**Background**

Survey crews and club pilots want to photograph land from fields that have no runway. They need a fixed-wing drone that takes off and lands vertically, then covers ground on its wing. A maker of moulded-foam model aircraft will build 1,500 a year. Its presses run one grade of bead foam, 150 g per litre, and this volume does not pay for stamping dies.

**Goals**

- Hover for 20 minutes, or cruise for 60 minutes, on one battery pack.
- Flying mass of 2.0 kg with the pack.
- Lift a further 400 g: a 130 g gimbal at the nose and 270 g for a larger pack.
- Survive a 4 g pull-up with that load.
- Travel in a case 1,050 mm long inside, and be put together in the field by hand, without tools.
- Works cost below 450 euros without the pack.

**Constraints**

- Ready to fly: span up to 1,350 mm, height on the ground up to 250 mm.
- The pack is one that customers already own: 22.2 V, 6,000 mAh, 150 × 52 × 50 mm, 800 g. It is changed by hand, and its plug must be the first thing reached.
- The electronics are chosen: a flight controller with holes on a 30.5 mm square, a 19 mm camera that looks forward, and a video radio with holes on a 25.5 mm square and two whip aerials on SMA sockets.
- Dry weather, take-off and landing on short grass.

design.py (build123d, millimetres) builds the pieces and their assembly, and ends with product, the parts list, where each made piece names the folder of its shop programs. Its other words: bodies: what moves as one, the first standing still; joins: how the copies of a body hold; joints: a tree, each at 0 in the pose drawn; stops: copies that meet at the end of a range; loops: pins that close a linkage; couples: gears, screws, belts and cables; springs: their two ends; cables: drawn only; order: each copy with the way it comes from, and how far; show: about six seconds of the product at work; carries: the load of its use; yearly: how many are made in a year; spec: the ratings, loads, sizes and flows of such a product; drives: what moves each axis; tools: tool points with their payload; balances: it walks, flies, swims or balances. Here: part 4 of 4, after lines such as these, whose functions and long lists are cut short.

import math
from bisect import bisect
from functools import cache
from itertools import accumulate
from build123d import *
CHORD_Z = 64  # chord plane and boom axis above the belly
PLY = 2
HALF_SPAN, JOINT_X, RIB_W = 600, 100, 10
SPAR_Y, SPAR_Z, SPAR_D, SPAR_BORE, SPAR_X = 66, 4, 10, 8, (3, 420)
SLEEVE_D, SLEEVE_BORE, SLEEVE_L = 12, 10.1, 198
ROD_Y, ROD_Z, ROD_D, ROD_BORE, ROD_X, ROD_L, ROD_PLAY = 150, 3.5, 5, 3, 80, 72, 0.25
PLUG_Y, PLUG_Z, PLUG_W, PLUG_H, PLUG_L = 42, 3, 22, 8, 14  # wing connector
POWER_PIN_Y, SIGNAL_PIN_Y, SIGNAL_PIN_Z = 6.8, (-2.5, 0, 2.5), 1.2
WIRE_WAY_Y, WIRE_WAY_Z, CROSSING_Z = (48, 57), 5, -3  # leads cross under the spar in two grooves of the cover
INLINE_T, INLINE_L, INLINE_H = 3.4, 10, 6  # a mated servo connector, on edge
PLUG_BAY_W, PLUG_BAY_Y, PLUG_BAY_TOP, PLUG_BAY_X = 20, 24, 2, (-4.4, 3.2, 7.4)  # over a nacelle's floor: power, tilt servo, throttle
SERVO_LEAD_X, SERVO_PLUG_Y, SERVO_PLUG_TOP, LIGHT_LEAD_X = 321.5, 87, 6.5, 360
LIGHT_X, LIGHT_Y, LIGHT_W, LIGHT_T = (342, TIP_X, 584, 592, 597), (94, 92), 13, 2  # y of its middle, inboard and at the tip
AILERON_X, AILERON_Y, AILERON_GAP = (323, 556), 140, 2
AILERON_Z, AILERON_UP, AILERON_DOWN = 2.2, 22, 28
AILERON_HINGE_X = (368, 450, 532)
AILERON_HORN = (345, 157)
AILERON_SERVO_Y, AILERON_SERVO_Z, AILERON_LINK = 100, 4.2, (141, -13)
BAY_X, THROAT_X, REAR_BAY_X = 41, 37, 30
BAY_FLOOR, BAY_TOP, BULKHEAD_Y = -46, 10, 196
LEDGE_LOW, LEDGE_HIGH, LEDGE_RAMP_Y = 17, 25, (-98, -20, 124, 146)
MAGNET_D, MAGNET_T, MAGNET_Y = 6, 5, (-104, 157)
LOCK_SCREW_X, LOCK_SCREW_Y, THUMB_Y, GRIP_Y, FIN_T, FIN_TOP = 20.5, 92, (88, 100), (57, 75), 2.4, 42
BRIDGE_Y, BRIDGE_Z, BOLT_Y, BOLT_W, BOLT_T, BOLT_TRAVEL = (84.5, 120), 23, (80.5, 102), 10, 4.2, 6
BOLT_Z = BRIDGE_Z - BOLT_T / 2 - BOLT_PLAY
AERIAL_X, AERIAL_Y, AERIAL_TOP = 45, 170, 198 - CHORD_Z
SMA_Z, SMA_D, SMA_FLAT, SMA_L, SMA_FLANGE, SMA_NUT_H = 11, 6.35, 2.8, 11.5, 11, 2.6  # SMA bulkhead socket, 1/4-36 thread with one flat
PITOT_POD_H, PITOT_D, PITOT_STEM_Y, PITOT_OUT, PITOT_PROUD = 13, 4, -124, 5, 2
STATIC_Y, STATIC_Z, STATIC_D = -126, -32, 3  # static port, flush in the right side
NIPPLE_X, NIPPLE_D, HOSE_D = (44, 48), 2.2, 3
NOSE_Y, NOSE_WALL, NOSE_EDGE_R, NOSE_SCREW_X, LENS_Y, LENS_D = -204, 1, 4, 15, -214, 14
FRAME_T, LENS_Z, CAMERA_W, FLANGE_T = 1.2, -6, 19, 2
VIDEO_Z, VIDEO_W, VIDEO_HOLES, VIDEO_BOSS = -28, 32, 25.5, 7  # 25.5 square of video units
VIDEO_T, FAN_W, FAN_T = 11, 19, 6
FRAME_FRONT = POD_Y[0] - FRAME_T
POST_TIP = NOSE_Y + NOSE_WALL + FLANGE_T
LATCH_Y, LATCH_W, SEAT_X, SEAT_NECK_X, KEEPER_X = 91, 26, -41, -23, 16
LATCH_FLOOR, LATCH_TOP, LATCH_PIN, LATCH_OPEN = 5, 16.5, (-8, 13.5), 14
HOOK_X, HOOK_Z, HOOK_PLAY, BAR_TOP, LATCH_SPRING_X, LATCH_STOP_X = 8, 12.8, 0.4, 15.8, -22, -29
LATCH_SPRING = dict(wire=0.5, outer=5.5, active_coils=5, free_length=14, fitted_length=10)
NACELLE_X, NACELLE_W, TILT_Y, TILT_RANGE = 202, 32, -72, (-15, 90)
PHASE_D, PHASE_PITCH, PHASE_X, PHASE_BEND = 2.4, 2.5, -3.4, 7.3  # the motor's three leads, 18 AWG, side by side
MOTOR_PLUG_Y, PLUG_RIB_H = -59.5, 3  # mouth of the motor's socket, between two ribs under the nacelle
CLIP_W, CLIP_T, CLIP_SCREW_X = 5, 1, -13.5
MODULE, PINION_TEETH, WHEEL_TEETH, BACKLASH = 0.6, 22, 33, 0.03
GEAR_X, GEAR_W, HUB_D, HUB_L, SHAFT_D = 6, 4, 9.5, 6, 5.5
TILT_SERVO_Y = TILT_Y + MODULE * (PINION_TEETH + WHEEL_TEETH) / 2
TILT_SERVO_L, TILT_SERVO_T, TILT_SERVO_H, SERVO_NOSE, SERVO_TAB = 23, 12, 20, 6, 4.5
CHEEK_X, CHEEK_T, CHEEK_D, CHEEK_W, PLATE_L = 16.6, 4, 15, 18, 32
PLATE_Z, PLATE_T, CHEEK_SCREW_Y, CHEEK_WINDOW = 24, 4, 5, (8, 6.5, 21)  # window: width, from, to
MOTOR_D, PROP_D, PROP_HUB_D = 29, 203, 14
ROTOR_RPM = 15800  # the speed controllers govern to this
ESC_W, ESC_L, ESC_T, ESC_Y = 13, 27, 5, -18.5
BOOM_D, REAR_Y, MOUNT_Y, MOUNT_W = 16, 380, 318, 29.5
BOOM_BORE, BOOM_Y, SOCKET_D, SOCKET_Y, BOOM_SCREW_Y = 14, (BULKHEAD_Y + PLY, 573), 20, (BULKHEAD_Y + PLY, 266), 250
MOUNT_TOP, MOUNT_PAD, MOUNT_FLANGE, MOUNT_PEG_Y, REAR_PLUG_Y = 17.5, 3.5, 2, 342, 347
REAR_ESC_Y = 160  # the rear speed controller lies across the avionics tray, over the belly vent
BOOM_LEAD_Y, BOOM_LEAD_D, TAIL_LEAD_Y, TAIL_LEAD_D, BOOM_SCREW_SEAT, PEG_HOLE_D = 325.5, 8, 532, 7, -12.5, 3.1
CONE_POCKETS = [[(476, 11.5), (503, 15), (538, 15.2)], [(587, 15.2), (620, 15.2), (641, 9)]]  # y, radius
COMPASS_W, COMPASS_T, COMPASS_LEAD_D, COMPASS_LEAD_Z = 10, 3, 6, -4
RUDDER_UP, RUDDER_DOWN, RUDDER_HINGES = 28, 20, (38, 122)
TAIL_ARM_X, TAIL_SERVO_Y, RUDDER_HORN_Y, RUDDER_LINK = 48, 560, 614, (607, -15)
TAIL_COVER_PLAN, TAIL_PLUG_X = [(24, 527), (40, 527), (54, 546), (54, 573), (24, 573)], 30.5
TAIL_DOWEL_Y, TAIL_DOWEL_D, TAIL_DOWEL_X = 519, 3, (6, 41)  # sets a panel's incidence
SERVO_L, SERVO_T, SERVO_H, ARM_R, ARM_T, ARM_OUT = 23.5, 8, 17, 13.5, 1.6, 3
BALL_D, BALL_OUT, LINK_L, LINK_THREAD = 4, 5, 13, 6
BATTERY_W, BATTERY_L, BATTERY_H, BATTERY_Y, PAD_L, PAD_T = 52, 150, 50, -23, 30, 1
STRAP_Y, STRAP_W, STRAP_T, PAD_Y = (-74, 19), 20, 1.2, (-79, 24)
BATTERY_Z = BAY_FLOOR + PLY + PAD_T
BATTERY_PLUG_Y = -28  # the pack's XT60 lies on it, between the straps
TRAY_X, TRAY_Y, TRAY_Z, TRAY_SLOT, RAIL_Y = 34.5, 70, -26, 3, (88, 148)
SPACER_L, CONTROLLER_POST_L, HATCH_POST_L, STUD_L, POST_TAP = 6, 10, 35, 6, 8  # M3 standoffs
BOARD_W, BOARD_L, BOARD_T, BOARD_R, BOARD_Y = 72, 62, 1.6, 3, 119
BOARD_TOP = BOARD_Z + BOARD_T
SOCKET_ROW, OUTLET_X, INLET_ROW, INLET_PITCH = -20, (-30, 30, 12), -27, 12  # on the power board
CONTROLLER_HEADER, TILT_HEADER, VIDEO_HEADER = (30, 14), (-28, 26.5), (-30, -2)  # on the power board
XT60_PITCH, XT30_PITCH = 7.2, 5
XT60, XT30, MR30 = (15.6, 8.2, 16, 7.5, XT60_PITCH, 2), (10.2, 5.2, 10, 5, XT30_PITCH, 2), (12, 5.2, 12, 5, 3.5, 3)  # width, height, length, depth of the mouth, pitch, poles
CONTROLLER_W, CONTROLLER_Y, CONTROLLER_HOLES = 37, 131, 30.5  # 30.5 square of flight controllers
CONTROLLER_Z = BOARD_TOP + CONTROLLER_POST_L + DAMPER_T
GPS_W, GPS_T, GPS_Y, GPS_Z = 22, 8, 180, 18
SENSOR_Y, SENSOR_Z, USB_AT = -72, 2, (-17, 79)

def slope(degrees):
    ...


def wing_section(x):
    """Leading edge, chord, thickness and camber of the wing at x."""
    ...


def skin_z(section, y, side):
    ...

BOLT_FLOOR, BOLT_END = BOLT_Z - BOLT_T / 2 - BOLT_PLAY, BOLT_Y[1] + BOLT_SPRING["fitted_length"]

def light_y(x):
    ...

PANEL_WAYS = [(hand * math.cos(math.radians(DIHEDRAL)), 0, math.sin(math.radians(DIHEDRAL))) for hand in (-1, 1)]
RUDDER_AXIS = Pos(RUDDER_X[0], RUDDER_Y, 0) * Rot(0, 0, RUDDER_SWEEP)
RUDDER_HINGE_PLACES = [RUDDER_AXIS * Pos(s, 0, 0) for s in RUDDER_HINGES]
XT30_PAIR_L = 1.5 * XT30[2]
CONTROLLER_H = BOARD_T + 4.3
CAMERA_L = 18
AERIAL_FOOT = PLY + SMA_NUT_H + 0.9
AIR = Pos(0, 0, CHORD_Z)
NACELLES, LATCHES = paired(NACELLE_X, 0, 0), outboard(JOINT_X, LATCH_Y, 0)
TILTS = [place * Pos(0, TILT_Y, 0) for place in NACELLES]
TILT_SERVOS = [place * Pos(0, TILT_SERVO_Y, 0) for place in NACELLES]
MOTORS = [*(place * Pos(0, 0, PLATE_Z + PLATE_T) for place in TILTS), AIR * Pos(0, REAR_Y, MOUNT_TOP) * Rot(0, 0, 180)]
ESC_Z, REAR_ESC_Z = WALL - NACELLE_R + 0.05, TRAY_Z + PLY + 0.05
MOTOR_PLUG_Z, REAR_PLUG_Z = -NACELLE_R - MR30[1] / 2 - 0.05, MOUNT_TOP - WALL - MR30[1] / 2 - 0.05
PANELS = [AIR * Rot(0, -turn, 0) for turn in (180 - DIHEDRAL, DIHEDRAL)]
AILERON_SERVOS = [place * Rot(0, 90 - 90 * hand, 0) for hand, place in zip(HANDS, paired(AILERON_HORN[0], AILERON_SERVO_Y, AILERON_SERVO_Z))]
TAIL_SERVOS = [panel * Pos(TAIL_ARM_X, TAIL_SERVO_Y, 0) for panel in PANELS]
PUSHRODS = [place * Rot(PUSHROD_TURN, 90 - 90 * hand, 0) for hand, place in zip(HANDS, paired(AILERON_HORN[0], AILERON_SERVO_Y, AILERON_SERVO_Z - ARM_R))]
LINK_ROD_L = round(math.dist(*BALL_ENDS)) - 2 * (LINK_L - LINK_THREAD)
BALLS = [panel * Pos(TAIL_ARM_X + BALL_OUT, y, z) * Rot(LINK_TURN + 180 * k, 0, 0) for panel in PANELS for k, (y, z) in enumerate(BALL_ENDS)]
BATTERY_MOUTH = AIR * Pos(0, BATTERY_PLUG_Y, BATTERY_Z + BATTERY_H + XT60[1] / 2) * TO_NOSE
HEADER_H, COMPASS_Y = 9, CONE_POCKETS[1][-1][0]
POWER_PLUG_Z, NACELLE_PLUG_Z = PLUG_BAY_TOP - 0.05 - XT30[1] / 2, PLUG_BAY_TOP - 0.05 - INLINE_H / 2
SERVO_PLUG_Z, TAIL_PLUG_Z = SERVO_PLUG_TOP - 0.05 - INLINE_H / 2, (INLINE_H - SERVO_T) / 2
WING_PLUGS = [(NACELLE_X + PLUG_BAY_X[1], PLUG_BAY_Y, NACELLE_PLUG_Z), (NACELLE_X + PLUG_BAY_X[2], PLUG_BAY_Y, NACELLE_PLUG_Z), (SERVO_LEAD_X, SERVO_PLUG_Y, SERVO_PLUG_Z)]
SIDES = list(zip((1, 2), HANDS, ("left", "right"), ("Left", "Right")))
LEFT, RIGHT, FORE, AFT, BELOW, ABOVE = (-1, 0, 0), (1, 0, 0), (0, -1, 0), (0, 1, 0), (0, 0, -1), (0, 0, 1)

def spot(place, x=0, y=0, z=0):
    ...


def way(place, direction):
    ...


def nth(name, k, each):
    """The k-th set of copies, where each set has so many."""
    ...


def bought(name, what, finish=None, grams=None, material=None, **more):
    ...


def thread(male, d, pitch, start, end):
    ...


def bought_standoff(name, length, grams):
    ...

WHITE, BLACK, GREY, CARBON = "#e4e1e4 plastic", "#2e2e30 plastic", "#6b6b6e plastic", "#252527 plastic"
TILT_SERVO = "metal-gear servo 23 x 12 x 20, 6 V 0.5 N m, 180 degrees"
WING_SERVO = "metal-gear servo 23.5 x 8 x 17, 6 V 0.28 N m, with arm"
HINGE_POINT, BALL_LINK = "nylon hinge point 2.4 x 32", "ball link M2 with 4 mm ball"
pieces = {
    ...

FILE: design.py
    **bought("Rear propeller", "multirotor propeller 8 x 3.8 inch, anticlockwise", BLACK, 9, "PA6-GF30"),
    **bought("Speed controller", "brushless speed controller 6S 35 A with governor and current limit", "blue plastic", 8),
    **bought("Motor socket", "MR30 keyed socket on leads, 3 way, 30 A", "yellow plastic", 1.2, "PA6"), **bought("Motor plug", "MR30 keyed plug with strain-relief cap, 3 way, 30 A", "yellow plastic", 1.2, "PA6"),
    **bought("Tilt servo", TILT_SERVO, "red paint", 18, "aluminium"),
    **bought("Tilt servo output", TILT_SERVO, "steel", 2, "steel", threads=[thread(False, 2, 0.4, (0, 0, GEAR_W - 0.3), (0, 0, GEAR_W - 7))]),
    **bought("Aileron servo", WING_SERVO, BLACK, 8), **bought("Aileron servo arm", WING_SERVO, BLACK, 1),
    **bought("Tail servo", WING_SERVO + " for M2", BLACK, 8), **bought("Tail servo arm", WING_SERVO + " for M2", BLACK, 1),
    **bought("Aileron horn", "nylon control horn, 1.3 hole", "#b9b7b9 plastic", 0.4, "PA6"), **bought("Tail horn", "nylon control horn, 2 hole", BLACK, 0.3, "PA6"),
    **bought("Backplate", "nylon control horn backplate", "#cfcdcf plastic", 0.1, "PA6"),
    **bought("Hinge fork", HINGE_POINT, WHITE, 0.1, "PA6"), **bought("Hinge eye", HINGE_POINT, WHITE, 0.1, "PA6"),
    **bought("Ball stud", BALL_LINK, "brass", 0.5, "brass", threads=[thread(True, 2, 0.4, (ARM_T / 2 - BALL_OUT - 4, 0, 0), (ARM_T / 2 - BALL_OUT, 0, 0))]),
    **bought("Ball socket", BALL_LINK, BLACK, 0.2, "PA6", threads=[thread(False, 2, 0.4, (0, LINK_L, 0), (0, LINK_L - LINK_THREAD - 1.5, 0))]),
    **bought("Link rod", f"ROD M2x{LINK_ROD_L}"), **bought("Link nut", "ISO4032 M2"), **bought("Ball nut", "ISO4032 M2"),
    **bought("Spar", f"carbon tube 10 x 8 x {SPAR_X[1] - SPAR_X[0]}", CARBON, 18, "carbon fibre"),
    **bought("Spar sleeve", f"carbon tube 12 x 10.1 x {SLEEVE_L}", CARBON, 10, "carbon fibre"),
    **bought("Locating rod", f"carbon tube 5 x 3 x {ROD_L}", CARBON, 1.4, "carbon fibre"),
    **bought("Boom", f"woven carbon tube {BOOM_D} x {BOOM_BORE} x {BOOM_Y[1] - BOOM_Y[0]}, cut and drilled by its supplier", CARBON, 27, "carbon fibre"),
    **bought("Tail dowel", f"carbon rod {TAIL_DOWEL_D} x {TAIL_DOWEL_X[1] - TAIL_DOWEL_X[0]}", CARBON, 0.4, "carbon fibre"),
    **bought("Battery", "lithium polymer battery pack 6S 22.2 V 6000 mAh 25 C", "#2b4a7a plastic", 800),
    **bought("Battery strap", "hook-and-loop strap 20 x 250", "black fabric", 4, "fabric", flexible=True),
    **bought("Grip pad", f"self-adhesive grip pad {BATTERY_W - 8} x {PAD_L} x {PAD_T}", "black rubber", 1.5, "rubber"),
    **bought("Battery socket", "XT60 socket on leads, 60 A", "yellow plastic", 4, "PA6"), **bought("Battery plug", "XT60 plug 60 A", "yellow plastic", 4, "PA6"),
    **bought("Outlet socket", "XT30 board socket 30 A", "yellow plastic", 1), **bought("Outlet plug", "XT30 plug 30 A", "yellow plastic", 1),
    **bought("Controller header", "JST XH header with plug, 8 way, 3 A a pin", "white plastic", 1.2), **bought("Video header", "JST XH header with plug, 2 way, 3 A", "white plastic", 0.4),
    **bought("Tilt header", "JST XH header with plug, 4 way, 3 A a pin", "white plastic", 0.6),
    **bought("Wing socket", "keyed floating snap-in wing connector socket, 2 x 35 A and 6 x 5 A", BLACK, 4, "PA6"), **bought("Wing plug", "keyed shrouded wing connector plug, 2 x 35 A and 6 x 5 A", BLACK, 4, "PA6"),
    **bought("Power connector", "XT30 plug and socket on leads, 30 A", "yellow plastic", 2), **bought("Servo connector", "keyed plug and socket on leads, 3 way, 3 A", "white plastic", 0.3),
    **bought("Nacelle grommet", "oval rubber grommet for a hole of 10 x 12", "black rubber", 0.15, "rubber"), **bought("Boom grommet", "rubber grommet for a hole of 8", "black rubber", 0.15, "rubber"),
    **bought("Lead clip", "nylon clip for a flat cable of 7.5 x 2.4", BLACK, 0.15, "PA6"), **bought("Damper", "silicone damping grommet M3", "blue rubber", 0.1, "silicone"),
    **bought("Flight controller", "H743 flight controller board 5 V 2 W, 14 outputs on two servo supplies", "blue plastic", 12),
    **bought("Satellite receiver", "satellite receiver 5 V 0.3 W", "#c9b38a plastic", 8), **bought("Compass", "three-axis compass board 5 V", "blue plastic", 1),
    **bought("Radio receiver", "CRSF radio receiver 5 V 0.5 W", BLACK, 2),
    **bought("Airspeed sensor", "differential pressure airspeed sensor 5 V", BLACK, 3), **bought("Pitot", "angled pitot tube 4 mm", "black paint", 1, "aluminium"),
    **bought("Static port", "flush static port 3 mm", "aluminium", 0.1, "aluminium"),
    **bought("USB socket", "USB-C service socket board", "steel", 2),
    **bought("Video unit", "digital video and data radio for 6S with built-in fan, 22.2 V 8 W", "aluminium", 33, "aluminium"),
    **bought("Camera", "19 mm camera 1080p with bracket", "aluminium", 10, "aluminium", threads=[thread(False, 12, 0.5, (0, LENS_Y - POST_TIP + 3.5, 0), (0, LENS_Y - POST_TIP + 12.5, 0))]),
    **bought("Lens", "M12 board lens", "black plastic", 3, threads=[thread(True, 12, 0.5, (0, 11, 0), (0, 3.5, 0))]),
    **bought("Aerial socket", "SMA bulkhead socket with pigtail", "brass", 3, "brass", threads=[thread(True, SMA_D, 0.706, (0, 0, SMA_L), (0, 0, 0.5))]),
    **bought("Aerial nut", "SMA panel nut 1/4-36 with toothed washer", "brass", 0.6, "brass", threads=[thread(False, SMA_D, 0.706, (0, 0, 0), (0, 0, SMA_NUT_H))]),
    **bought("Aerial", "SMA whip aerial 2.4 GHz", "#4a4a4c plastic", 7, threads=[thread(False, SMA_D, 0.706, (0, 0, AERIAL_FOOT), (0, 0, SMA_L))]),
    **bought("Left light strip", "sleeved light strip 13 x 250, 6 V 1 W", "#ffffff plastic", 6, "PVC"),
    **bought("Right light strip", "sleeved light strip 13 x 250, 6 V 1 W, lead on the left", "#ffffff plastic", 6, "PVC"),
    # screws and plain nuts in metal are set with threadlocker; nylon standoffs and the nylon rings of the other nuts lock by themselves
    **bought("Bearing inner ring", "BEARING 684"), **bought("Bearing outer ring", "BEARING 684"), **bought("Magnet", f"MAGNET {MAGNET_D}x{MAGNET_T}"),
    **bought("Latch pin", f"ISO2338 2x{LATCH_W}"), **bought("Wheel pin", "ISO2338 2x8"), **bought("Cheek spacer", "steel spacer 5.5 x 4.1 x 2", "steel", 0.17, "steel"),
    **bought("Shaft screw", "ISO4762 M2x6", "blackened steel"), **bought("Shaft washer", "ISO7089 M2", "blackened steel"), **bought("Clip screw", "ISO4762 M2x4", "blackened steel"),
    **bought("Hatch screw", "ISO7380 M3x12", "blackened steel"), **bought("Video screw", "TAPPING 2.2x9.5"), **bought("Nacelle screw", "TAPPING 2.2x9.5", "blackened steel"),
    **bought("Servo screw", "TAPPING 2.2x6.5"),
    **bought("Mount screw", "TAPPING 2.2x9.5"), **bought("Nose screw", "TAPPING 2.2x9.5"), **bought("Boom insert", "INSERT M3x4"), **bought("Boom screw", "ISO7380 M3x6"),
    **bought_standoff("Board spacer", SPACER_L, 0.2), **bought_standoff("Controller post", CONTROLLER_POST_L, 0.3), **bought_standoff("Hatch post", HATCH_POST_L, 1),
    **bought("Board screw", "ISO7380 M3x10"), **bought("Board nut", "ISO10511 M3"), **bought("Rear motor washer", "ISO7089 M3"),
    **bought("Pinion screw", "ISO7045 M2x5"), **bought("Pinion washer", "ISO7089 M2"), **bought("Cheek screw", "ISO4762 M2x10", "blackened steel"),
    **bought("Motor screw", "ISO10642 M3x8"), **bought("Rear motor screw", "ISO7380 M3x8"), **bought("Propeller nut", "ISO7040 M5", "blackened steel"),
}

bodies = {"frame": ["Right shell-1"], "hatch bolt": ["Hatch bolt-1"], "battery hatch": ["Battery hatch-1", "Hatch catch-1", "Magnet-2"],
          "rear rotor": ["Motor bell-3", "Rear propeller-1", "Propeller nut-3"]}
joins, joints, loops, couples, drives, stops, springs = [], [], [], [], [], [], []


def join(how, first, *others):
    joins.extend([first, other, how] for other in others)


def joint(name, kind, on, at, axis, travel=None, **more):
    joints.append({"name": name, "type": kind, "on": on, "moves": name, "at": at, "axis": list(axis), **({"range": list(travel)} if travel else {}), **more})


def drive(name, fixed, moving, rated, peak, speed):
    drives.append({"joint": name, "by": [fixed, moving], "rated": rated, "peak": peak, "speed": speed, "brake": False})


SHELLS = ("Left shell-1", "Right shell-1")
for shell_copy in SHELLS:
    join("glue", shell_copy, "Battery tray-1", "Bulkhead-1", "Boom socket-1", "Avionics tray-1", "Spar sleeve-1", "Nose frame-1", "Satellite receiver-1", "Magnet-1", "Magnet-3")
join("glue", "Right shell-1", "Left shell-1", "Airspeed sensor-1", "Pitot-1", "Pitot pod-1", "Static port-1")
join("glue", "Left shell-1", "Radio receiver-1")
join("glue", "Bulkhead-1", "Boom socket-1")
join("press", "Boom socket-1", "Boom insert-1")
join("glue", "Avionics tray-1", "USB socket-1", "Speed controller-3")
join("glue", "Battery tray-1", "Grip pad-1", "Grip pad-2")
join("glue", "Battery tray-1", *nth("Battery strap", 1, 2))  # threaded through two slots and bonded underneath before the tray goes in, so that they stay put
join("tie", "Battery-1", *nth("Battery strap", 1, 2))
join("glue", "Battery hatch-1", "Hatch catch-1", "Magnet-2")
join("glue", "Rear hatch-1", "Bolt cover-1", "Vent-1", "Magnet-4")
join("glue", "Bolt cover-1", "Hatch bridge-1")
join("rests", "Battery socket-1", "Battery-1")
join("solder", "Power board-1", "Controller header-1", "Tilt header-1", "Video header-1", *nth("Outlet socket", 1, 3))
for socket, plug in [("Battery socket-1", "Battery plug-1"), *zip(nth("Outlet socket", 1, 3), nth("Outlet plug", 1, 3)), *zip(nth("Motor socket", 1, 3), nth("Motor plug", 1, 3))]:
    join("press", socket, plug)
join("glue", "Mount top-1", "Motor socket-3")
join("glue", "Boom-1", "Boom socket-1", "Mount cap-1", "Tail hub-1", "Cone top-1", "Cone bottom-1", "Boom grommet-1")  # epoxy in the three nylon seats
join("glue", "Cone bottom-1", "Cone top-1", "Compass-1")  # here the compass is far from magnets, motors and power leads
joint("hatch bolt", "slide", "frame", spot(AIR, 0, THUMB_Y[0], BOLT_Z), AFT, (0, BOLT_TRAVEL))
joint("battery hatch", "slide", "frame", spot(AIR, 0, 0, LEDGE_HIGH), ABOVE, (0, 30), comes_out=True, after={"hatch bolt": BOLT_TRAVEL}, holds_by=["Hatch catch-1", "Hatch bolt-1"])
joint("rear rotor", "hinge", "frame", spot(MOTORS[2], 0, 0, 12), ABOVE)
drive("rear rotor", "Motor stator-3", "Motor bell-3", 0.18, 0.25, 6 * ROTOR_RPM)
stops += [{"joint": "hatch bolt", "at": 0, "between": ["Hatch bolt-1", "Bolt cover-1"]}, {"joint": "hatch bolt", "at": BOLT_TRAVEL, "between": ["Hatch bolt-1", "Hatch bridge-1"]}]
springs.append({"copy": "Bolt spring-1", "from": ["frame", spot(AIR, 0, BOLT_END, BOLT_Z)], "to": ["hatch bolt", spot(AIR, 0, BOLT_Y[1], BOLT_Z)]})


def aileron_hinges(name, k):
    return nth(name, k, len(AILERON_HINGE_X))


def wing_connectors(k):
    """Of the tilt servo, the throttle lead and the aileron servo."""
    return nth("Servo connector", k, len(WING_PLUGS))


def tail_connector(k):
    return f"Servo connector-{2 * len(WING_PLUGS) + k}"


def tail_hinges(name, k):
    return nth(name, k + len(AILERON_HINGE_X), len(RUDDER_HINGES))


for k, hand, side, Side in SIDES:
    i, wing, foam_wing, rib, stub = k - 1, f"{side} wing", f"{Side} wing-1", f"{Side} wing rib-1", f"{Side} stub rib-1"
    panel, studs = PANELS[i], nth("Ball stud", k, 2)
    bodies |= {
        f"{side} latch": [f"Latch lever-{k}"],
        wing: [foam_wing, rib, f"{Side} wing cover-1", f"{Side} servo lid-1", f"{Side} light strip-1", *aileron_hinges("Hinge fork", k), *nth("Nacelle screw", k, 3), *nth("Bearing outer ring", k, 2),
               *wing_connectors(k), *(f"{name}-{k}" for name in ("Spar", "Locating rod", "Wing plug", "Power connector", "Latch keeper", "Aileron servo", "Nacelle top", "Nacelle bottom",
                                                                 "Nacelle grommet", "Speed controller", "Motor socket", "Motor plug", "Tilt servo")), *nth("Servo screw", k, 2)],
        f"{side} tilt": [f"Tilt shaft-{k}", f"Tilt wheel-{k}", f"Wheel pin-{k}", f"Motor plate-{k}", f"Motor stator-{k}", *nth("Bearing inner ring", k, 2), *nth("Cheek", k, 2),
                         *nth("Cheek spacer", k, 2), *nth("Shaft washer", k, 2), *nth("Shaft screw", k, 2), f"Lead clip-{k}", f"Clip screw-{k}", *nth("Cheek screw", k, 4), *nth("Motor screw", k, 4)],
        f"{side} tilt servo": [f"{name}-{k}" for name in ("Tilt servo output", "Pinion", "Pinion washer", "Pinion screw")],
        f"{side} rotor": [f"Motor bell-{k}", f"{Side} propeller-1", f"Propeller nut-{k}"],
        f"{side} aileron": [f"{Side} aileron-1", f"Aileron horn-{k}", f"Backplate-{k}", *aileron_hinges("Hinge eye", k)],
        f"{side} aileron servo": [f"Aileron servo arm-{k}"], f"{side} pushrod": [f"Pushrod-{k}"],
        f"{side} ruddervator": [f"Ruddervator-{k}", f"Tail horn-{k}", f"Backplate-{k + 2}", studs[1], f"Ball nut-{2 * k}", *tail_hinges("Hinge eye", k)],
        f"{side} tail servo": [f"Tail servo arm-{k}", studs[0], f"Ball nut-{2 * k - 1}"], f"{side} tail link": [f"Link rod-{k}", *nth("Link nut", k, 2), *nth("Ball socket", k, 2)],
    }
    join("glue", SHELLS[i], stub, f"Latch seat-{k}", f"Aerial plate-{k}")
    join("glue", stub, "Spar sleeve-1", f"Latch seat-{k}")
    join("snap", stub, f"Wing socket-{k}")
    join("glue", foam_wing, rib, f"{Side} wing cover-1", f"{Side} servo lid-1", f"{Side} light strip-1", *aileron_hinges("Hinge fork", k), *wing_connectors(k),
         *(f"{name}-{k}" for name in ("Spar", "Locating rod", "Latch keeper", "Power connector", "Aileron servo", "Nacelle top")))
    join("glue", rib, *(f"{name}-{k}" for name in ("Spar", "Locating rod", "Wing plug", "Latch keeper")))
    join("glue", f"Nacelle bottom-{k}", f"Speed controller-{k}", f"Nacelle grommet-{k}", f"Motor socket-{k}")
    join("glue", f"{Side} aileron-1", f"Aileron horn-{k}", f"Backplate-{k}", *aileron_hinges("Hinge eye", k))
    join("press", f"Tilt wheel-{k}", f"Wheel pin-{k}")
    join("glue", f"Tail panel-{k}", "Cone top-1", f"Locating rod-{k + 2}", f"Tail dowel-{k}", f"Tail servo-{k}", tail_connector(k), f"Tail servo cover-{k}", *tail_hinges("Hinge fork", k))
    join("glue", f"Tail dowel-{k}", "Cone top-1", "Boom-1")
    join("glue", "Tail hub-1", f"Locating rod-{k + 2}")
    join("glue", f"Ruddervator-{k}", f"Tail horn-{k}", f"Backplate-{k + 2}", *tail_hinges("Hinge eye", k))

    joint(f"{side} latch", "hinge", "frame", spot(LATCHES[i], LATCH_PIN[0], 0, LATCH_PIN[1]), way(LATCHES[i], FORE), (0, LATCH_OPEN))
    stops += [{"joint": f"{side} latch", "at": end, "between": [f"Latch lever-{k}", f"Latch seat-{k}"]} for end in (0, LATCH_OPEN)]
    springs.append({"copy": f"Latch spring-{k}", "from": ["frame", spot(LATCHES[i], LATCH_SPRING_X, 0, LATCH_TOP - LATCH_SPRING["fitted_length"])],
                    "to": [f"{side} latch", spot(LATCHES[i], LATCH_SPRING_X, 0, LATCH_TOP)]})
    joint(wing, "slide", "frame", spot(AIR, hand * JOINT_X / 2, SPAR_Y, SPAR_Z), (hand, 0, 0), (0, JOINT_X), comes_out=True, after={f"{side} latch": LATCH_OPEN},
          holds_by=[f"Latch lever-{k}", f"Latch keeper-{k}"])
    joint(f"{side} tilt", "hinge", wing, spot(TILTS[i]), RIGHT, TILT_RANGE)
    joint(f"{side} tilt servo", "hinge", wing, spot(TILT_SERVOS[i]), RIGHT)
    couples.append({"follows": f"{side} tilt servo", "drive": f"{side} tilt", "ratio": -WHEEL_TEETH / PINION_TEETH, "between": [f"Pinion-{k}", f"Tilt wheel-{k}"]})
    drive(f"{side} tilt", f"Tilt servo-{k}", f"Tilt servo output-{k}", 0.24, 0.7, 330)
    joint(f"{side} rotor", "hinge", f"{side} tilt", spot(MOTORS[i], 0, 0, 12), ABOVE)
    drive(f"{side} rotor", f"Motor stator-{k}", f"Motor bell-{k}", 0.18, 0.25, 6 * ROTOR_RPM)

    # positive is trailing edge up
    joint(f"{side} aileron", "hinge", wing, spot(AIR, hand * AILERON_HINGE_X[1], AILERON_Y, AILERON_Z), RIGHT, (-AILERON_DOWN, AILERON_UP))
    joint(f"{side} aileron servo", "hinge", wing, spot(AILERON_SERVOS[i], -ARM_OUT - 3), RIGHT)
    joint(f"{side} pushrod", "hinge", f"{side} aileron servo", spot(PUSHRODS[i]), RIGHT)
    loops.append({"between": [f"{side} pushrod", f"{side} aileron"], "at": spot(AIR, hand * AILERON_HORN[0], *AILERON_LINK), "axis": list(RIGHT)})
    drive(f"{side} aileron", f"Aileron servo-{k}", f"Aileron servo arm-{k}", 0.11, 0.34, 480)
    joint(f"{side} ruddervator", "hinge", "frame", spot(panel * RUDDER_HINGE_PLACES[0]), way(panel * RUDDER_AXIS, (hand, 0, 0)), (-RUDDER_DOWN, RUDDER_UP))
    joint(f"{side} tail servo", "hinge", "frame", spot(TAIL_SERVOS[i], -ARM_OUT - 3), way(panel, RIGHT))
    joint(f"{side} tail link", "ball", f"{side} tail servo", spot(BALLS[2 * i]), way(BALLS[2 * i], RIGHT))
    loops.append({"between": [f"{side} tail link", f"{side} ruddervator"], "type": "ball", "at": spot(BALLS[2 * i + 1]), "axis": way(BALLS[2 * i], RIGHT)})
    drive(f"{side} ruddervator", f"Tail servo-{k}", f"Tail servo arm-{k}", 0.09, 0.27, 600)


# ---------------------------------------------------------------- order of assembly
def put(names, direction=None, travel=30):
    names = [names] if isinstance(names, str) else list(names)
    return {"put": names, **({"from": list(direction), "travel": travel} if direction else {})}


def group(name, *steps):
    return {"group": name, "steps": list(steps)}


def hinge_steps(forks, eyes, direction):
    return [put(pair, direction, 25) for pair in zip(forks, eyes)]


def latch_steps(k):
    return [group(f"latch {k}", put(f"Latch seat-{k}"), put(f"Latch spring-{k}", ABOVE), put(f"Latch lever-{k}", ABOVE), put(f"Latch pin-{k}", FORE, 35)), put(f"@latch {k}", ABOVE)]


def tail_steps(k):
    panel = PANELS[k - 1]
    inward, outward, up, down = (way(panel, direction) for direction in (LEFT, RIGHT, ABOVE, BELOW))
    ends = zip(nth("Link nut", k, 2), nth("Ball socket", k, 2), nth("Ball stud", k, 2), (way(BALLS[2 * k - 2], end) for end in (FORE, AFT)))
    return [
        group(f"ruddervator {k}", put(f"Ruddervator-{k}"), put(f"Tail horn-{k}", down), put(f"Backplate-{k + 2}", up),
              *hinge_steps(tail_hinges("Hinge fork", k), tail_hinges("Hinge eye", k), way(panel * RUDDER_AXIS, FORE))),
        group(f"link {k}", put(f"Link rod-{k}"), *(put(names, end, 15) for lock, *ball, end in ends for names in (lock, ball))),
        group(f"panel {k}", put(f"Tail panel-{k}"), put([f"Tail servo-{k}", f"Tail servo arm-{k}"], up, 35), put([f"Locating rod-{k + 2}", f"Tail dowel-{k}"], inward, 70),
              put(f"@ruddervator {k}", way(panel * RUDDER_AXIS, AFT), 8), put(f"@link {k}", outward, 15), put(nth("Ball nut", k, 2), inward, 8)),
    ]


def panel_steps(k):
    """The servo's lead is drawn out of the boom through the panel's root, and plugged under the cover."""
    up = way(PANELS[k - 1], ABOVE)
    return [put(f"@panel {k}", PANEL_WAYS[k - 1], 40), put(tail_connector(k), up, 15), put(f"Tail servo cover-{k}", up, 15)]


def aerial_steps(k, seam):
    """While the shell is still open at its seam."""
    return [put(f"Aerial plate-{k}", seam, 60), {"put": [f"Aerial socket-{k}"], "path": [[0, 0, -SMA_L - 0.5], [60 * v for v in seam]]}, put(f"Aerial nut-{k}", ABOVE, 20)]


def cheek_steps(n, side):
    return [put(f"{name}-{n}", side, 15) for name in ("Cheek spacer", "Cheek", "Shaft washer", "Shaft screw")]


def wing_steps(k, hand, Side):
    """The harness, with the wing plug and its connectors, is laid in the open channels before the cover is glued on."""
    inward = (-hand, 0, 0)
    bearings = list(zip(nth("Bearing inner ring", k, 2), nth("Bearing outer ring", k, 2)))
    return [
        group(f"aileron {k}", put(f"{Side} aileron-1"), put(f"Aileron horn-{k}", BELOW), put(f"Backplate-{k}", ABOVE),
              *hinge_steps(aileron_hinges("Hinge fork", k), aileron_hinges("Hinge eye", k), FORE)),
        group(f"tilt shaft {k}", put(f"Tilt shaft-{k}"), put(f"Tilt wheel-{k}", RIGHT), put(f"Wheel pin-{k}", FORE, 15), put(bearings[0], LEFT, 20), put(bearings[1], RIGHT, 20)),
        group(f"tilt drive {k}", put([f"Tilt servo-{k}", f"Tilt servo output-{k}"]), put(f"Pinion-{k}", RIGHT, 10), put(f"Pinion washer-{k}", RIGHT, 10), put(f"Pinion screw-{k}", RIGHT, 10),
              put(f"@tilt shaft {k}", FORE, 20)),
        # the socket's three leads pass the grommet and are soldered to the controller on the bench, in the open shell
        group(f"nacelle bottom {k}", put(f"Nacelle bottom-{k}"), put(f"Nacelle grommet-{k}", BELOW, 10), put(f"Motor socket-{k}", BELOW, 10), put(f"Speed controller-{k}", ABOVE)),
        group(f"motor {k}", put(f"Motor plate-{k}"), put([f"Motor stator-{k}", f"Motor bell-{k}"], ABOVE), put(nth("Motor screw", k, 4), BELOW, 15),
              put(f"Lead clip-{k}", BELOW, 10), put(f"Clip screw-{k}", BELOW, 10)),
        group(f"wing {k}", put(f"{Side} wing-1"), put(f"Spar-{k}", BELOW),
              put(f"{Side} wing rib-1", inward, 130), put(f"Locating rod-{k}", inward, 80), put(f"Wing plug-{k}", inward), put(f"Latch keeper-{k}", ABOVE), put(f"{Side} light strip-1", ABOVE),
              put([f"Power connector-{k}", *wing_connectors(k)], BELOW), put(f"{Side} wing cover-1", BELOW), put(f"@aileron {k}", AFT, 80), put([f"Aileron servo-{k}", f"Aileron servo arm-{k}"], BELOW),
              {"put": [f"Pushrod-{k}"], "in_place": "threaded"},
              put(f"{Side} servo lid-1", BELOW), put(f"Nacelle top-{k}", ABOVE), put(f"@tilt drive {k}", BELOW), put(nth("Servo screw", k, 2), LEFT, 25), put(f"@nacelle bottom {k}", BELOW), put(nth("Nacelle screw", k, 3), BELOW, 25),
              *cheek_steps(2 * k - 1, LEFT), *cheek_steps(2 * k, RIGHT), put(f"@motor {k}", ABOVE),
              put(nth("Cheek screw", 2 * k - 1, 2), LEFT, 15), put(nth("Cheek screw", 2 * k, 2), RIGHT, 15), put(f"Motor plug-{k}", FORE, 10)),
    ]


order = [
    group("power board", put("Power board-1"), put(["Controller header-1", "Tilt header-1", "Video header-1", *nth("Outlet socket", 1, 3)], ABOVE, 15)),
    group("controller", put("Flight controller-1"), put(nth("Damper", 1, 4), ABOVE, 10)),
    group("avionics tray", put("Avionics tray-1"), put(nth("Board spacer", 1, 6), ABOVE, 10), put(nth("Board nut", 1, 6), BELOW, 10), put("USB socket-1", ABOVE, 15)),
    group("bulkhead", put("Boom socket-1"), put("Boom insert-1", BELOW, 10), put("Bulkhead-1", FORE, 10)),
    # the straps are threaded and bonded while the tray is on the bench, and lie open until the pack is in
    group("battery tray", put("Battery tray-1"), put(nth("Grip pad", 1, 2), ABOVE, 10), {"put": nth("Battery strap", 1, 2), "in_place": "threaded"}),
    group("left shell", put("Left shell-1"), *aerial_steps(1, RIGHT), put("Radio receiver-1", RIGHT, 50)),
    put("Right shell-1"), *aerial_steps(2, LEFT), put("Airspeed sensor-1", LEFT, 50),
    group("pitot", put("Pitot pod-1"), {"put": ["Pitot-1"], "path": [[0, 4.5, 0], [-20, 0, 0]]}), put("@pitot", RIGHT), put("Static port-1", RIGHT),
    put("@battery tray", LEFT, 50), put("@avionics tray", LEFT, 50), put("@bulkhead", LEFT, 55), put(["Satellite receiver-1", "Magnet-1", "Magnet-3"], LEFT, 25), put("@left shell", LEFT, 60),
    put("Spar sleeve-1", RIGHT, 200), put("Left stub rib-1", LEFT), put("Right stub rib-1", RIGHT), put("Wing socket-1", LEFT), put("Wing socket-2", RIGHT),
    put("Nose frame-1", FORE), put("Video unit-1", FORE, 60), put(nth("Video screw", 1, 4), FORE, 60), put("Camera-1", FORE), put("Nose-1", FORE, 75), put(nth("Nose screw", 1, 2), FORE, 20), put("Lens-1", FORE, 15),
    *tail_steps(1), *tail_steps(2),
    group("rear motor plug", put("Motor socket-3"), put("Motor plug-3", AFT, 10)),
    group("rear drive", put("Mount top-1"), put(["Motor stator-3", "Motor bell-3"], ABOVE), put(nth("Rear motor washer", 1, 4), BELOW), put(nth("Rear motor screw", 1, 4), BELOW), put("@rear motor plug", BELOW)),
    # the rear socket's leads go bare through the grommet and down the boom, and are soldered to their controller on the bench; the motor's plug drops through the mount's roof,
    # and the slack is drawn forward as the mount goes on. The controller and every plug of the tail pass the holes that their leads lie in
    group("tail", put("Boom-1"), put("Boom grommet-1", ABOVE, 10), put("Mount cap-1", BELOW), put("@rear drive", ABOVE), put(nth("Mount screw", 1, 4), ABOVE), put(nth("Mount screw", 3, 2), BELOW),
          put("Tail hub-1", AFT), put("Cone bottom-1", BELOW), put("Compass-1", ABOVE), put("Cone top-1", ABOVE), *panel_steps(1), *panel_steps(2)),
    put("@tail", AFT, 95), put("Boom screw-1", BELOW), {"put": ["Speed controller-3"], "path": [[0, 0, 8], [0, -30, 0], [0, 0, 60]]},
    # both boards, and every plug on them, go in from above through the rear hatch's opening
    put("@power board", ABOVE, 70), put([*nth("Hatch post", 1, 2), *nth("Controller post", 1, 4)], ABOVE, 65), put("@controller", ABOVE, 50), put(nth("Board screw", 1, 4), ABOVE, 50),
    put(nth("Outlet plug", 1, 3), ABOVE, 60),
    group("bolt", put("Hatch bolt-1"), put("Bolt spring-1", AFT, 10)), group("bridge", put("Hatch bridge-1"), put("@bolt", ABOVE)),
    group("rear hatch", put("Rear hatch-1"), put("Vent-1", ABOVE, 20), put(["Bolt cover-1", "Magnet-4"], BELOW, 15), put("@bridge", BELOW)),
    put("@rear hatch", ABOVE), put(nth("Hatch screw", 1, 2), ABOVE),
    *wing_steps(1, -1, "Left"), *wing_steps(2, 1, "Right"),
    put("@wing 1", LEFT, 110), put("@wing 2", RIGHT, 110), *latch_steps(1), *latch_steps(2),
    put("Battery-1", ABOVE, 90),
    # the pack is plugged last, in the hands above the open hatch, and the pair is laid on it
    group("battery plug", put("Battery socket-1"), put("Battery plug-1", FORE, 15)), put("@battery plug", ABOVE, 40),
    group("battery hatch", put("Battery hatch-1"), put(["Hatch catch-1", "Magnet-2"], BELOW)),
    {**put("@battery hatch", ABOVE), "aside": {"Hatch bolt-1": [0, BOLT_TRAVEL, 0]}},
    put(nth("Aerial", 1, 2), ABOVE), put(["Left propeller-1", "Right propeller-1", "Rear propeller-1"], ABOVE), put(nth("Propeller nut", 1, 3), ABOVE, 15),
]


# ---------------------------------------------------------------- wiring
# Pack rail, 22.2 V (25.2 V charged): battery, XT60 on a 12 AWG pigtail, shunt on the power board, then a fuse for each branch. Hover takes 19 A.
#   The controllers govern the 900 KV motors to 15800 rpm, which the pack gives down to 20 V: 16.6 N, 0.21 N m and 420 W a front motor, 14.4 N and 320 W behind.
#   That is 20 A a front motor and 15 A behind at 21 V, 57 A with the rest; a limit of 24 A in the phases holds the torque to 0.25 N m.
#   A front rotor hovers with 8.1 N, or with 10.1 N and 0.13 N m under both payloads, so it has 1.6 times that thrust in hand to the end of the flight.
#   The pack is charged outside the aircraft and has no electronics of its own; the USB socket carries data and feeds only the flight controller.
#   The flight controller lands on low voltage; nothing else cuts off, and the converters work down to 8 V.
#   XT30 outlets 1 and 2 (30 A fuses, 16 AWG) pass the wing connectors and an XT30 in each nacelle to the 35 A speed controllers;
#   outlet 3 (20 A fuse, 18 AWG) feeds the rear one, on the avionics tray. The wing connectors are keyed, and plus is the same contact of all four halves.
#   Each controller feeds its sensorless motor by three phase leads (18 AWG) and a keyed MR30 pair, and takes its throttle from the flight controller.
# Tilt rail, 6 V 5 A, by the 4-way lead to the flight controller's first bank of outputs: the two tilt servos alone, 3.2 A if both stall.
# Surface rail, 6 V 5 A, by the 8-way lead to its second bank: two aileron and two tail servos and both light strips, 4.7 A if all stall.
#   A wing's six small contacts carry both rails, their return, throttle and two servo signals. Each servo has its own potentiometer and connector.
# Logic rail, 5 V 2 A, by the 8-way lead, with the current and voltage signals: flight controller, and from its sockets the
#   satellite receiver, compass, radio receiver, airspeed sensor and USB socket. Each of the three converters has a 3 A fuse of its own.
# Video branch, pack voltage behind a 2 A fuse and a surge diode, by the 2-way lead: video unit, which feeds its fan, the camera and both aerials
#   and has a data lead to the flight controller.
# There are no brakes or stop button: the radio's arming switch stops the motors, and the XT60, right under the battery hatch, cuts every rail.
cables = []


def lead(d, colour, body, *corners):
    """A lead along straight runs, with every corner rounded."""
    points = [Vector(corner) + Vector(0, 0, CHORD_Z) for corner in corners]
    runs = [(b - a).normalized() for a, b in zip(points, points[1:])]
    stations = [(points[0], runs[0])]
    for corner, before, after in zip(points[1:], runs, runs[1:]):
        back = 3.3 * d * slope(before.get_angle(after) / 2)
        stations += [(corner - before * back, before), (corner + after * back, after)]
    stations.append((points[-1], runs[-1]))
    stations = [s for s, t in zip(stations, stations[1:]) if (t[0] - s[0]).dot(s[1]) > 0.5] + stations[-1:]
    through = [[body, [round(v, 2) for v in point], [round(v, 3) for v in run]] for point, run in stations]
    cables.append({"d": d, "finish": f"{colour} rubber", "through": through})


def servo_lead(spread, body, *corners):
    """Return, supply and signal side by side, each a step of spread from the next."""
    for k, colour in enumerate(("brown", "red", "orange"), -1):
        lead(CORE_D, colour, body, *(Vector(corner) + Vector(spread) * k for corner in corners))


def airframe(place, x=0, y=0, z=0):
    return spot(AIR.inverse() * place, x, y, z)


BATTERY_D, POWER_D, REAR_D, SIGNAL_D, CORE_D, LANE_X = 4.5, 3, 2.4, 1.3, 0.9, BAY_X - 2.5  # 12, 16, 18 and 26 AWG

ROW, SOCKET_TOP, HEADER_TOP, OUTLET_TOP = CONTROLLER_W / 2 - 3, CONTROLLER_Z + CONTROLLER_H, BOARD_TOP + HEADER_H, BOARD_TOP + XT30_PAIR_L
FRONT_PORTS, REAR_PORTS, OUTLET_Y, VIDEO_PORT_Y = CONTROLLER_Y - ROW, CONTROLLER_Y + ROW, BOARD_Y + SOCKET_ROW, FRAME_FRONT - VIDEO_BOSS - 5
OVER_SLEEVE, REAR_PAD_Z = SPAR_Z + SLEEVE_D / 2 + 0.2, REAR_ESC_Z + ESC_T / 2

for pole, colour in ((-1, "red"), (1, "black")):
    x, y, z = airframe(BATTERY_MOUTH, pole * XT60_PITCH / 2, 0, XT60[2] / 2)
    front, top, pad = BATTERY_Y - BATTERY_L / 2, BATTERY_Z + BATTERY_H, (pole * INLET_PITCH / 2, BOARD_Y + INLET_ROW)
    lead(BATTERY_D, colour, "frame", (x, front + 4, top), (x, front + 11, z), (x, y, z))
    high = OVER_SLEEVE + BATTERY_D / 2
    lead(BATTERY_D, colour, "frame", (*pad, BOARD_TOP), (*pad, high), (x, SPAR_Y - 20, high), (x, STRAP_Y[1] - STRAP_W, z + 0.5), (x, BATTERY_PLUG_Y + XT60[2], z))
    x, y = OUTLET_X[2] + pole * XT30_PITCH / 2, REAR_ESC_Y + 1.5 * pole - 2.5
    side = ESC_L / 2 + 9.5 + 1.5 * pole
    lead(REAR_D, colour, "frame", (x, OUTLET_Y, OUTLET_TOP), (x, OUTLET_Y, 7), (x - 5, FRONT_PORTS + 6, 7), (x - 5, REAR_PORTS - 8, 7), (side - 7, REAR_PORTS + 4, 6 + pole), (side, y, -4), (side, y, REAR_PAD_Z),
         (ESC_L / 2, y, REAR_PAD_Z))
lead(SIGNAL_D, "white", "frame", (6, REAR_PORTS, SOCKET_TOP), (6, REAR_PORTS, 6), (10, REAR_ESC_Y + 4, 4), (ESC_L / 2 + 5, REAR_ESC_Y + 4, -8), (ESC_L / 2 + 5, REAR_ESC_Y + 4, REAR_PAD_Z), (ESC_L / 2, REAR_ESC_Y + 4, REAR_PAD_Z))
# rear phase leads: from the controller up the boom, through the grommet to their socket, and from the plug through the mount's roof to the motor
for step, (lane, low, rise) in zip((-1, 0, 1), ((-1.25, -2.3, -1.2), (0, -4.4, 0.9), (1.25, -2.3, -1.2))):
    x, y, side = step * PHASE_PITCH, REAR_ESC_Y - step * PHASE_PITCH, -ESC_L / 2 - 9
    lead(PHASE_D, "black", "frame", (-ESC_L / 2, y, REAR_PAD_Z), (side, y, REAR_PAD_Z), (side, y + 5, low - 4), (lane, BULKHEAD_Y - 12 - step * PHASE_PITCH, low), (lane, BOOM_LEAD_Y + rise, low),
         (lane, BOOM_LEAD_Y + rise, REAR_PLUG_Z), (1.25 * lane, REAR_PLUG_Y - MR30[2], REAR_PLUG_Z))
    end = REAR_PLUG_Y + MR30[2] / 2
    lead(PHASE_D, "black", "frame", (x, end, REAR_PLUG_Z), (x, end + 3.2, REAR_PLUG_Z), (x, REAR_Y - MOTOR_D / 2 - 2.8, MOUNT_TOP + 2), (x, REAR_Y - MOTOR_D / 2 + 0.4, MOUNT_TOP + 2))
# power board to flight controller and video unit; sensors and radios to the flight controller
for d, (x, y), port in ((2.2, CONTROLLER_HEADER, (ROW, CONTROLLER_Y + 9)), (1.8, TILT_HEADER, (-ROW, CONTROLLER_Y + 4))):
    lead(d, "red", "frame", (x, BOARD_Y + y, HEADER_TOP), (x, BOARD_Y + y, SOCKET_TOP + 3.5 * d), (*port, SOCKET_TOP + 3.5 * d), (*port, SOCKET_TOP))
x, y = VIDEO_HEADER[0], BOARD_Y + VIDEO_HEADER[1]
lead(1.8, "red", "frame", (x, y, HEADER_TOP), (x, y, -1), (-LANE_X, y - 11, -1), (-LANE_X, 78, -18), (-LANE_X, -110, -18), (-33, -135, -29), (-33, VIDEO_PORT_Y, -31), (-VIDEO_W / 2, VIDEO_PORT_Y, -31))
lead(1.4, "white", "frame", (-9, FRONT_PORTS, SOCKET_TOP), (-9, FRONT_PORTS, 6.5), (-LANE_X, 107, 6.5), (-LANE_X, 76, -14.5), (-LANE_X, -110, -14.5),
     (-33, -135, -25), (-33, VIDEO_PORT_Y, -27), (-VIDEO_W / 2, VIDEO_PORT_Y, -27))
lead(1.8, "black", "frame", (0, POST_TIP + CAMERA_L, LENS_Z - 5), (0, POST_TIP + CAMERA_L + 4, LENS_Z - 5), (0, VIDEO_PORT_Y - 10, VIDEO_Z + 13), (0, FRAME_FRONT - VIDEO_BOSS - VIDEO_T, VIDEO_Z + 13))
lead(1.4, "white", "frame", (-8, GPS_Y, GPS_Z - GPS_T), (-8, GPS_Y, 4), (-ROW, GPS_Y - 16, 4), (-ROW, REAR_PORTS + 5, 6.5), (-ROW, CONTROLLER_Y + 9, 6.5), (-ROW, CONTROLLER_Y + 9, SOCKET_TOP))
lead(1.4, "black", "frame", (USB_AT[0] + 3, USB_AT[1] + 5, TRAY_Z + PLY + 6), (USB_AT[0] + 3, USB_AT[1] + 5, -4), (-13, 100, 6.5), (-4, FRONT_PORTS - 8, 6.5), (-4, FRONT_PORTS, 6.5), (-4, FRONT_PORTS, SOCKET_TOP))
lead(1.4, "white", "frame", (-9.5, REAR_PORTS, SOCKET_TOP), (-9.5, REAR_PORTS, 6.5), (-9.5, REAR_PORTS + 10, 6.5), (-9.5, REAR_PORTS + 22, 2), (-3, BULKHEAD_Y - 6, 4), (-4, MOUNT_Y, 4), (-4, REAR_PLUG_Y, 4),
     (0, REAR_Y, 4), (0, REAR_Y + 60, COMPASS_LEAD_Z),
     (0, BOOM_Y[1], COMPASS_LEAD_Z), (0, CONE_POCKETS[1][0][0] + 8, COMPASS_LEAD_Z), (0, COMPASS_Y - 15, 0), (0, COMPASS_Y - COMPASS_T, 0))
# hoses: total pressure from the pitot, static pressure from the port in the side
lead(HOSE_D, "clear", "frame", (NIPPLE_X[0], PITOT_STEM_Y, 0), (33, PITOT_STEM_Y, 0), (BAY_X - 5, -98, SENSOR_Z + 3), (BAY_X - 5, SENSOR_Y - 10, SENSOR_Z + 3))
lead(HOSE_D, "clear", "frame", (NIPPLE_X[0], STATIC_Y, STATIC_Z), (30, STATIC_Y, STATIC_Z), (30, -113, SENSOR_Z - 5), (BAY_X - 5, -90, SENSOR_Z - 3), (BAY_X - 5, SENSOR_Y - 10, SENSOR_Z - 3))

for k, hand, side, Side in SIDES:
    def across(*corners):
        return [(hand * x, y, z) for x, y, z in corners]

    wing, socket_x, plug_x, middle = f"{side} wing", JOINT_X - PLUG_L, JOINT_X + PLUG_L, hand * NACELLE_X
    inner, outer, fore, aft = OUTLET_X[1] - XT30_PITCH / 2, OUTLET_X[1] + XT30_PITCH / 2, PLUG_Y - POWER_PIN_Y, PLUG_Y + POWER_PIN_Y
    colours, z = ("red", "black")[::hand], OVER_SLEEVE + POWER_D / 2
    lead(POWER_D, colours[0], "frame", *across((inner, OUTLET_Y, OUTLET_TOP), (inner, OUTLET_Y, z), (29, 58, z), (30, fore, PLUG_Z + 3), (60, fore, PLUG_Z), (socket_x, fore, PLUG_Z)))
    lead(POWER_D, colours[1], "frame", *across((outer, OUTLET_Y, OUTLET_TOP), (outer, OUTLET_Y, z), (35, 62, z), (35, aft, PLUG_Z + 5), (60, aft, PLUG_Z), (socket_x, aft, PLUG_Z)))
    lead(2.6, "black", "frame", *across((ROW, CONTROLLER_Y - 8, SOCKET_TOP), (ROW, CONTROLLER_Y - 8, z + 2.8), (30, 104, z + 2.8), (32, 60, z + 1), (32.5, PLUG_Y, PLUG_Z + 4), (60, PLUG_Y, PLUG_Z), (socket_x, PLUG_Y, PLUG_Z)))
    lead(1.4, "black", "frame", *across((AERIAL_X, AERIAL_Y, SMA_Z - 7), (AERIAL_X, AERIAL_Y, -4), (26, AERIAL_Y, -4), (26, 156, -4), (LANE_X + 2, 148, -4), (LANE_X + 2, 128, -11.5), (LANE_X + 2, 84, -11.5),
                                        (LANE_X + 1, 60, -11.5), (LANE_X + 1, -110, -11.5), (35, -135, -21), (33, VIDEO_PORT_Y, -23), (VIDEO_W / 2, VIDEO_PORT_Y, -23)))
    lead(1.4, "white", "frame", *across((ROW, CONTROLLER_Y - 3, SOCKET_TOP), (ROW, CONTROLLER_Y - 3, 9), (LANE_X - 2, CONTROLLER_Y - 8, 9), (LANE_X - 2, 104, 9), (LANE_X - 2, 78, -8.5), (LANE_X, 40, -8.5), (LANE_X, -20, -8.5),
                                        (LANE_X + 0.5, -48, SENSOR_Z), (LANE_X + 0.5, SENSOR_Y + 10, SENSOR_Z)))
    # tail servo: through the boom to its connector, and on to the servo
    def in_panel(x, y, z=TAIL_PLUG_Z):
        return airframe(PANELS[k - 1], x, y, z)

    bore, port = in_panel(3, TAIL_LEAD_Y, 0), 2 * hand - 0.5
    servo_lead((-0.5 * hand, 0.6, 0.75), "frame", (port, REAR_PORTS, SOCKET_TOP), (port, REAR_PORTS, 5.5), (port, REAR_PORTS + 7, 5.5), (hand * 4, REAR_PORTS + 24, 0.5), (hand * 4, REAR_Y, 0.5),
               (bore[0], REAR_Y + 80, bore[2]), bore, in_panel(TAIL_PLUG_X - INLINE_L / 2, TAIL_LEAD_Y))
    end = TAIL_PLUG_X + INLINE_L / 2
    servo_lead(way(PANELS[k - 1], (0, 0, CORE_D)), "frame", in_panel(end, TAIL_LEAD_Y), in_panel(end + 3.5, TAIL_LEAD_Y), in_panel(end + 3.5, TAIL_SERVO_Y + SERVO_NOSE - SERVO_L))
    # in the wing, each from the wing plug to its connector and on: speed controller, tilt servo, aileron servo
    esc_end, esc_z, front = ESC_Y + ESC_L / 2, ESC_Z + ESC_T / 2, WIRE_WAY_Y[0]
    power_x, tilt_x, throttle_x = (NACELLE_X + x for x in PLUG_BAY_X)
    for colour, start, y, pole in ((colours[0], fore, front + 1.8, -1), (colours[1], aft, front + 5, 1)):
        x, pad = power_x + pole * XT30_PITCH / 2, NACELLE_X - 2.4 + 1.6 * pole
        lead(POWER_D, colour, wing, *across((plug_x, start, PLUG_Z), (132, start, PLUG_Z), (158, y, -2), (x, y, -2), (x, PLUG_BAY_Y + XT30_PAIR_L / 2, POWER_PLUG_Z)))
        lead(POWER_D, colour, wing, *across((x, PLUG_BAY_Y - XT30_PAIR_L / 2, POWER_PLUG_Z), (x, 13, POWER_PLUG_Z), (pad, esc_end + 3, esc_z), (pad, esc_end, esc_z)))
    ahead, behind = PLUG_BAY_Y - INLINE_L / 2, PLUG_BAY_Y + INLINE_L / 2
    lead(SIGNAL_D, "white", wing, *across((plug_x, PLUG_Y, PLUG_Z - SIGNAL_PIN_Z), (134, PLUG_Y, PLUG_Z - SIGNAL_PIN_Z), (160, front + 4.2, 0.9), (throttle_x, front + 4.2, 0.9), (throttle_x, behind, NACELLE_PLUG_Z)))
    lead(SIGNAL_D, "white", wing, *across((throttle_x, ahead, NACELLE_PLUG_Z), (throttle_x, 14, NACELLE_PLUG_Z), (NACELLE_X + 3.5, esc_end + 3, esc_z), (NACELLE_X + 3.5, esc_end, esc_z)))
    servo_lead((-0.9 * hand, -0.9, 0), wing, *across((plug_x, PLUG_Y - 2.5, PLUG_Z + SIGNAL_PIN_Z), (134, PLUG_Y - 2.5, 4.5), (160, front + 1.8, 2.5), (178, front + 1.8, 1), (tilt_x, front + 1.8, 1),
                                                     (tilt_x, behind - 0.9, NACELLE_PLUG_Z)))
    servo_lead((CORE_D, 0, 0), wing, (hand * tilt_x, ahead, NACELLE_PLUG_Z), (hand * tilt_x, -16, 0), (middle - 6.5, -29, -3.5), (middle - 6.5, TILT_SERVO_Y - SERVO_NOSE + TILT_SERVO_L, -3.5))
    under = SPAR_Z - SPAR_D / 2 - 1
    servo_lead((0.9 * hand, -0.9, 0), wing, *across((plug_x, PLUG_Y + 2.5, PLUG_Z - SIGNAL_PIN_Z), (126, PLUG_Y + 2.5, -1.5), (140, front + 7.3, -1.5), (156, front + 7.3, 0.8), (240, front + 7.3, 0.8), (SERVO_LEAD_X - 16, front + 7.3, -1), (SERVO_LEAD_X, front + 7.3, under),
                                                    (SERVO_LEAD_X, SPAR_Y + 6, under), (SERVO_LEAD_X, SERVO_PLUG_Y - INLINE_L / 2 + 0.9, SERVO_PLUG_Z)))
    end = SERVO_PLUG_Y + INLINE_L / 2
    servo_lead((0, 0, CORE_D), wing, *across((SERVO_LEAD_X, end, SERVO_PLUG_Z), (SERVO_LEAD_X, end + 5, SERVO_PLUG_Z), (AILERON_HORN[0] - ARM_OUT - SERVO_H, end + 5, SERVO_PLUG_Z)))
    pad_y = light_y(LIGHT_LEAD_X)
    for colour, step in (("red", 0.5), ("black", -0.5)):
        x, y = LIGHT_LEAD_X - step, front + 6.5 + step
        lead(CORE_D, colour, wing, *across((plug_x, PLUG_Y + 2.5 + step, PLUG_Z + SIGNAL_PIN_Z), (134, PLUG_Y + 2.5 + step, 5.5), (160, y, 3.6), (SERVO_LEAD_X + 10, y, 3.6), (SERVO_LEAD_X + 26, y, -1),
                                           (x, y, under), (x, SPAR_Y + 8, under), (x, SPAR_Y + 14, 1), (x, pad_y, 1), (x, pad_y, skin_z(wing_section(x), pad_y, 1) - LIGHT_T)))
    # phase leads: from the controller out through the grommet to their socket; then, about the tilt axis, from the plug round the nacelle's nose, through the clip and round the plate's rear edge.
    # Only the length between the plug's cap and the clip flexes. Tilting forward unwinds it, so its slack hangs below the nacelle, away from the propeller.
    exit_z, clip_z, loop_y, dive = PLATE_Z + PLATE_T + 2.3, PLATE_Z - PHASE_D / 2, PLATE_L / 2 - 1, math.radians(59)
    low = exit_z - 2 * PHASE_BEND
    fixed, pads, socket_end = [(MOTOR_PLUG_Y - MR30[2] / 2 - TILT_Y, MOTOR_PLUG_Z, FORE), (-4, MOTOR_PLUG_Z - 0.9, FORE)], ESC_Y - ESC_L / 2, MOTOR_PLUG_Y + MR30[2]
    turning = [(-18, 9, ABOVE), (-CLIP_W / 2, clip_z, AFT), (CLIP_W / 2, clip_z, AFT), ((CLIP_W / 2 + loop_y) / 2, (clip_z + low) / 2, (0, round(math.cos(dive), 3), -round(math.sin(dive), 3))),
               (loop_y, low, AFT), (loop_y + PHASE_BEND, low + PHASE_BEND, ABOVE), (loop_y, exit_z, FORE), (MOTOR_D / 2 - 0.8, exit_z, FORE)]
    for x in (middle + PHASE_X + step * PHASE_PITCH for step in (-1, 0, 1)):
        lead(PHASE_D, "black", wing, (x, pads, esc_z), (x, pads - 4, esc_z), (x, socket_end + 4, MOTOR_PLUG_Z), (x, socket_end, MOTOR_PLUG_Z))
        through = [[body, spot(AIR, x, TILT_Y + y, z), list(run)] for body, points in ((wing, fixed), (f"{side} tilt", turning)) for y, z, run in points]
        cables.append({"d": PHASE_D, "finish": "black rubber", "through": through})


def flying(turns, tilts=(0, 0), ailerons=0, tail=(0, 0), rear=None):
    return {"left rotor": -360 * turns, "right rotor": 360 * turns, "rear rotor": 360 * (rear or turns), "left tilt": tilts[0], "right tilt": tilts[1],
            "left aileron": ailerons, "right aileron": -ailerons, "left ruddervator": tail[0], "right ruddervator": tail[1]}


product = {
    "name": "Y3 tilt-rotor VTOL fixed-wing drone",
    "yearly": 1500,
    "pieces": pieces, "bodies": bodies, "joins": joins, "joints": joints, "loops": loops, "couples": couples, "stops": stops, "springs": springs,
    "drives": drives, "cables": cables, "order": order,
    "balances": True,
    # the optional gimbal and the weight that the 8000 mAh pack adds
    "tools": [{"on": "Nose-1", "at": spot(AIR, 0, LENS_Y, LENS_Z), "payload_kg": 0.13}, {"on": "Battery tray-1", "at": spot(AIR, 0, BATTERY_Y, BATTERY_Z + BATTERY_H / 2), "payload_kg": 0.27}],
    "carries": [{"on": ["Battery tray-1"], "newtons": 42}],  # that pack in a pull-up of 4 g
    "show": [{"move": move, "seconds": seconds, "steady": True} for move, seconds in (
        (flying(2), 0.8), (flying(4, (-15, 15)), 0.7), (flying(7, (45, 45)), 1), (flying(10, (90, 90), rear=9), 1),
        (flying(12, (90, 90), 22, (28, 28), 9), 0.7), (flying(15, (90, 90), -22, (-20, 20), 9), 0.9), (flying(19, rear=12), 1.3))],
    "spec": {"grams": 2000, "size": [1200, 917, 198], "volts": 22.2, "watts": 420, "run_hours": 0.33,
             "loads": [*({"on": f"Motor stator-{k}", "newtons": thrust, "way": list(ABOVE)} for k, thrust in ((1, 17), (2, 17), (3, 15))),
                       *({"on": f"Tail panel-{k}", "newtons": 8, "way": way(PANELS[k - 1], BELOW)} for k in (1, 2)),
                       *({"joint": f"{side} tilt", "newton_metres": 0.7} for _, _, side, _ in SIDES)]},
}
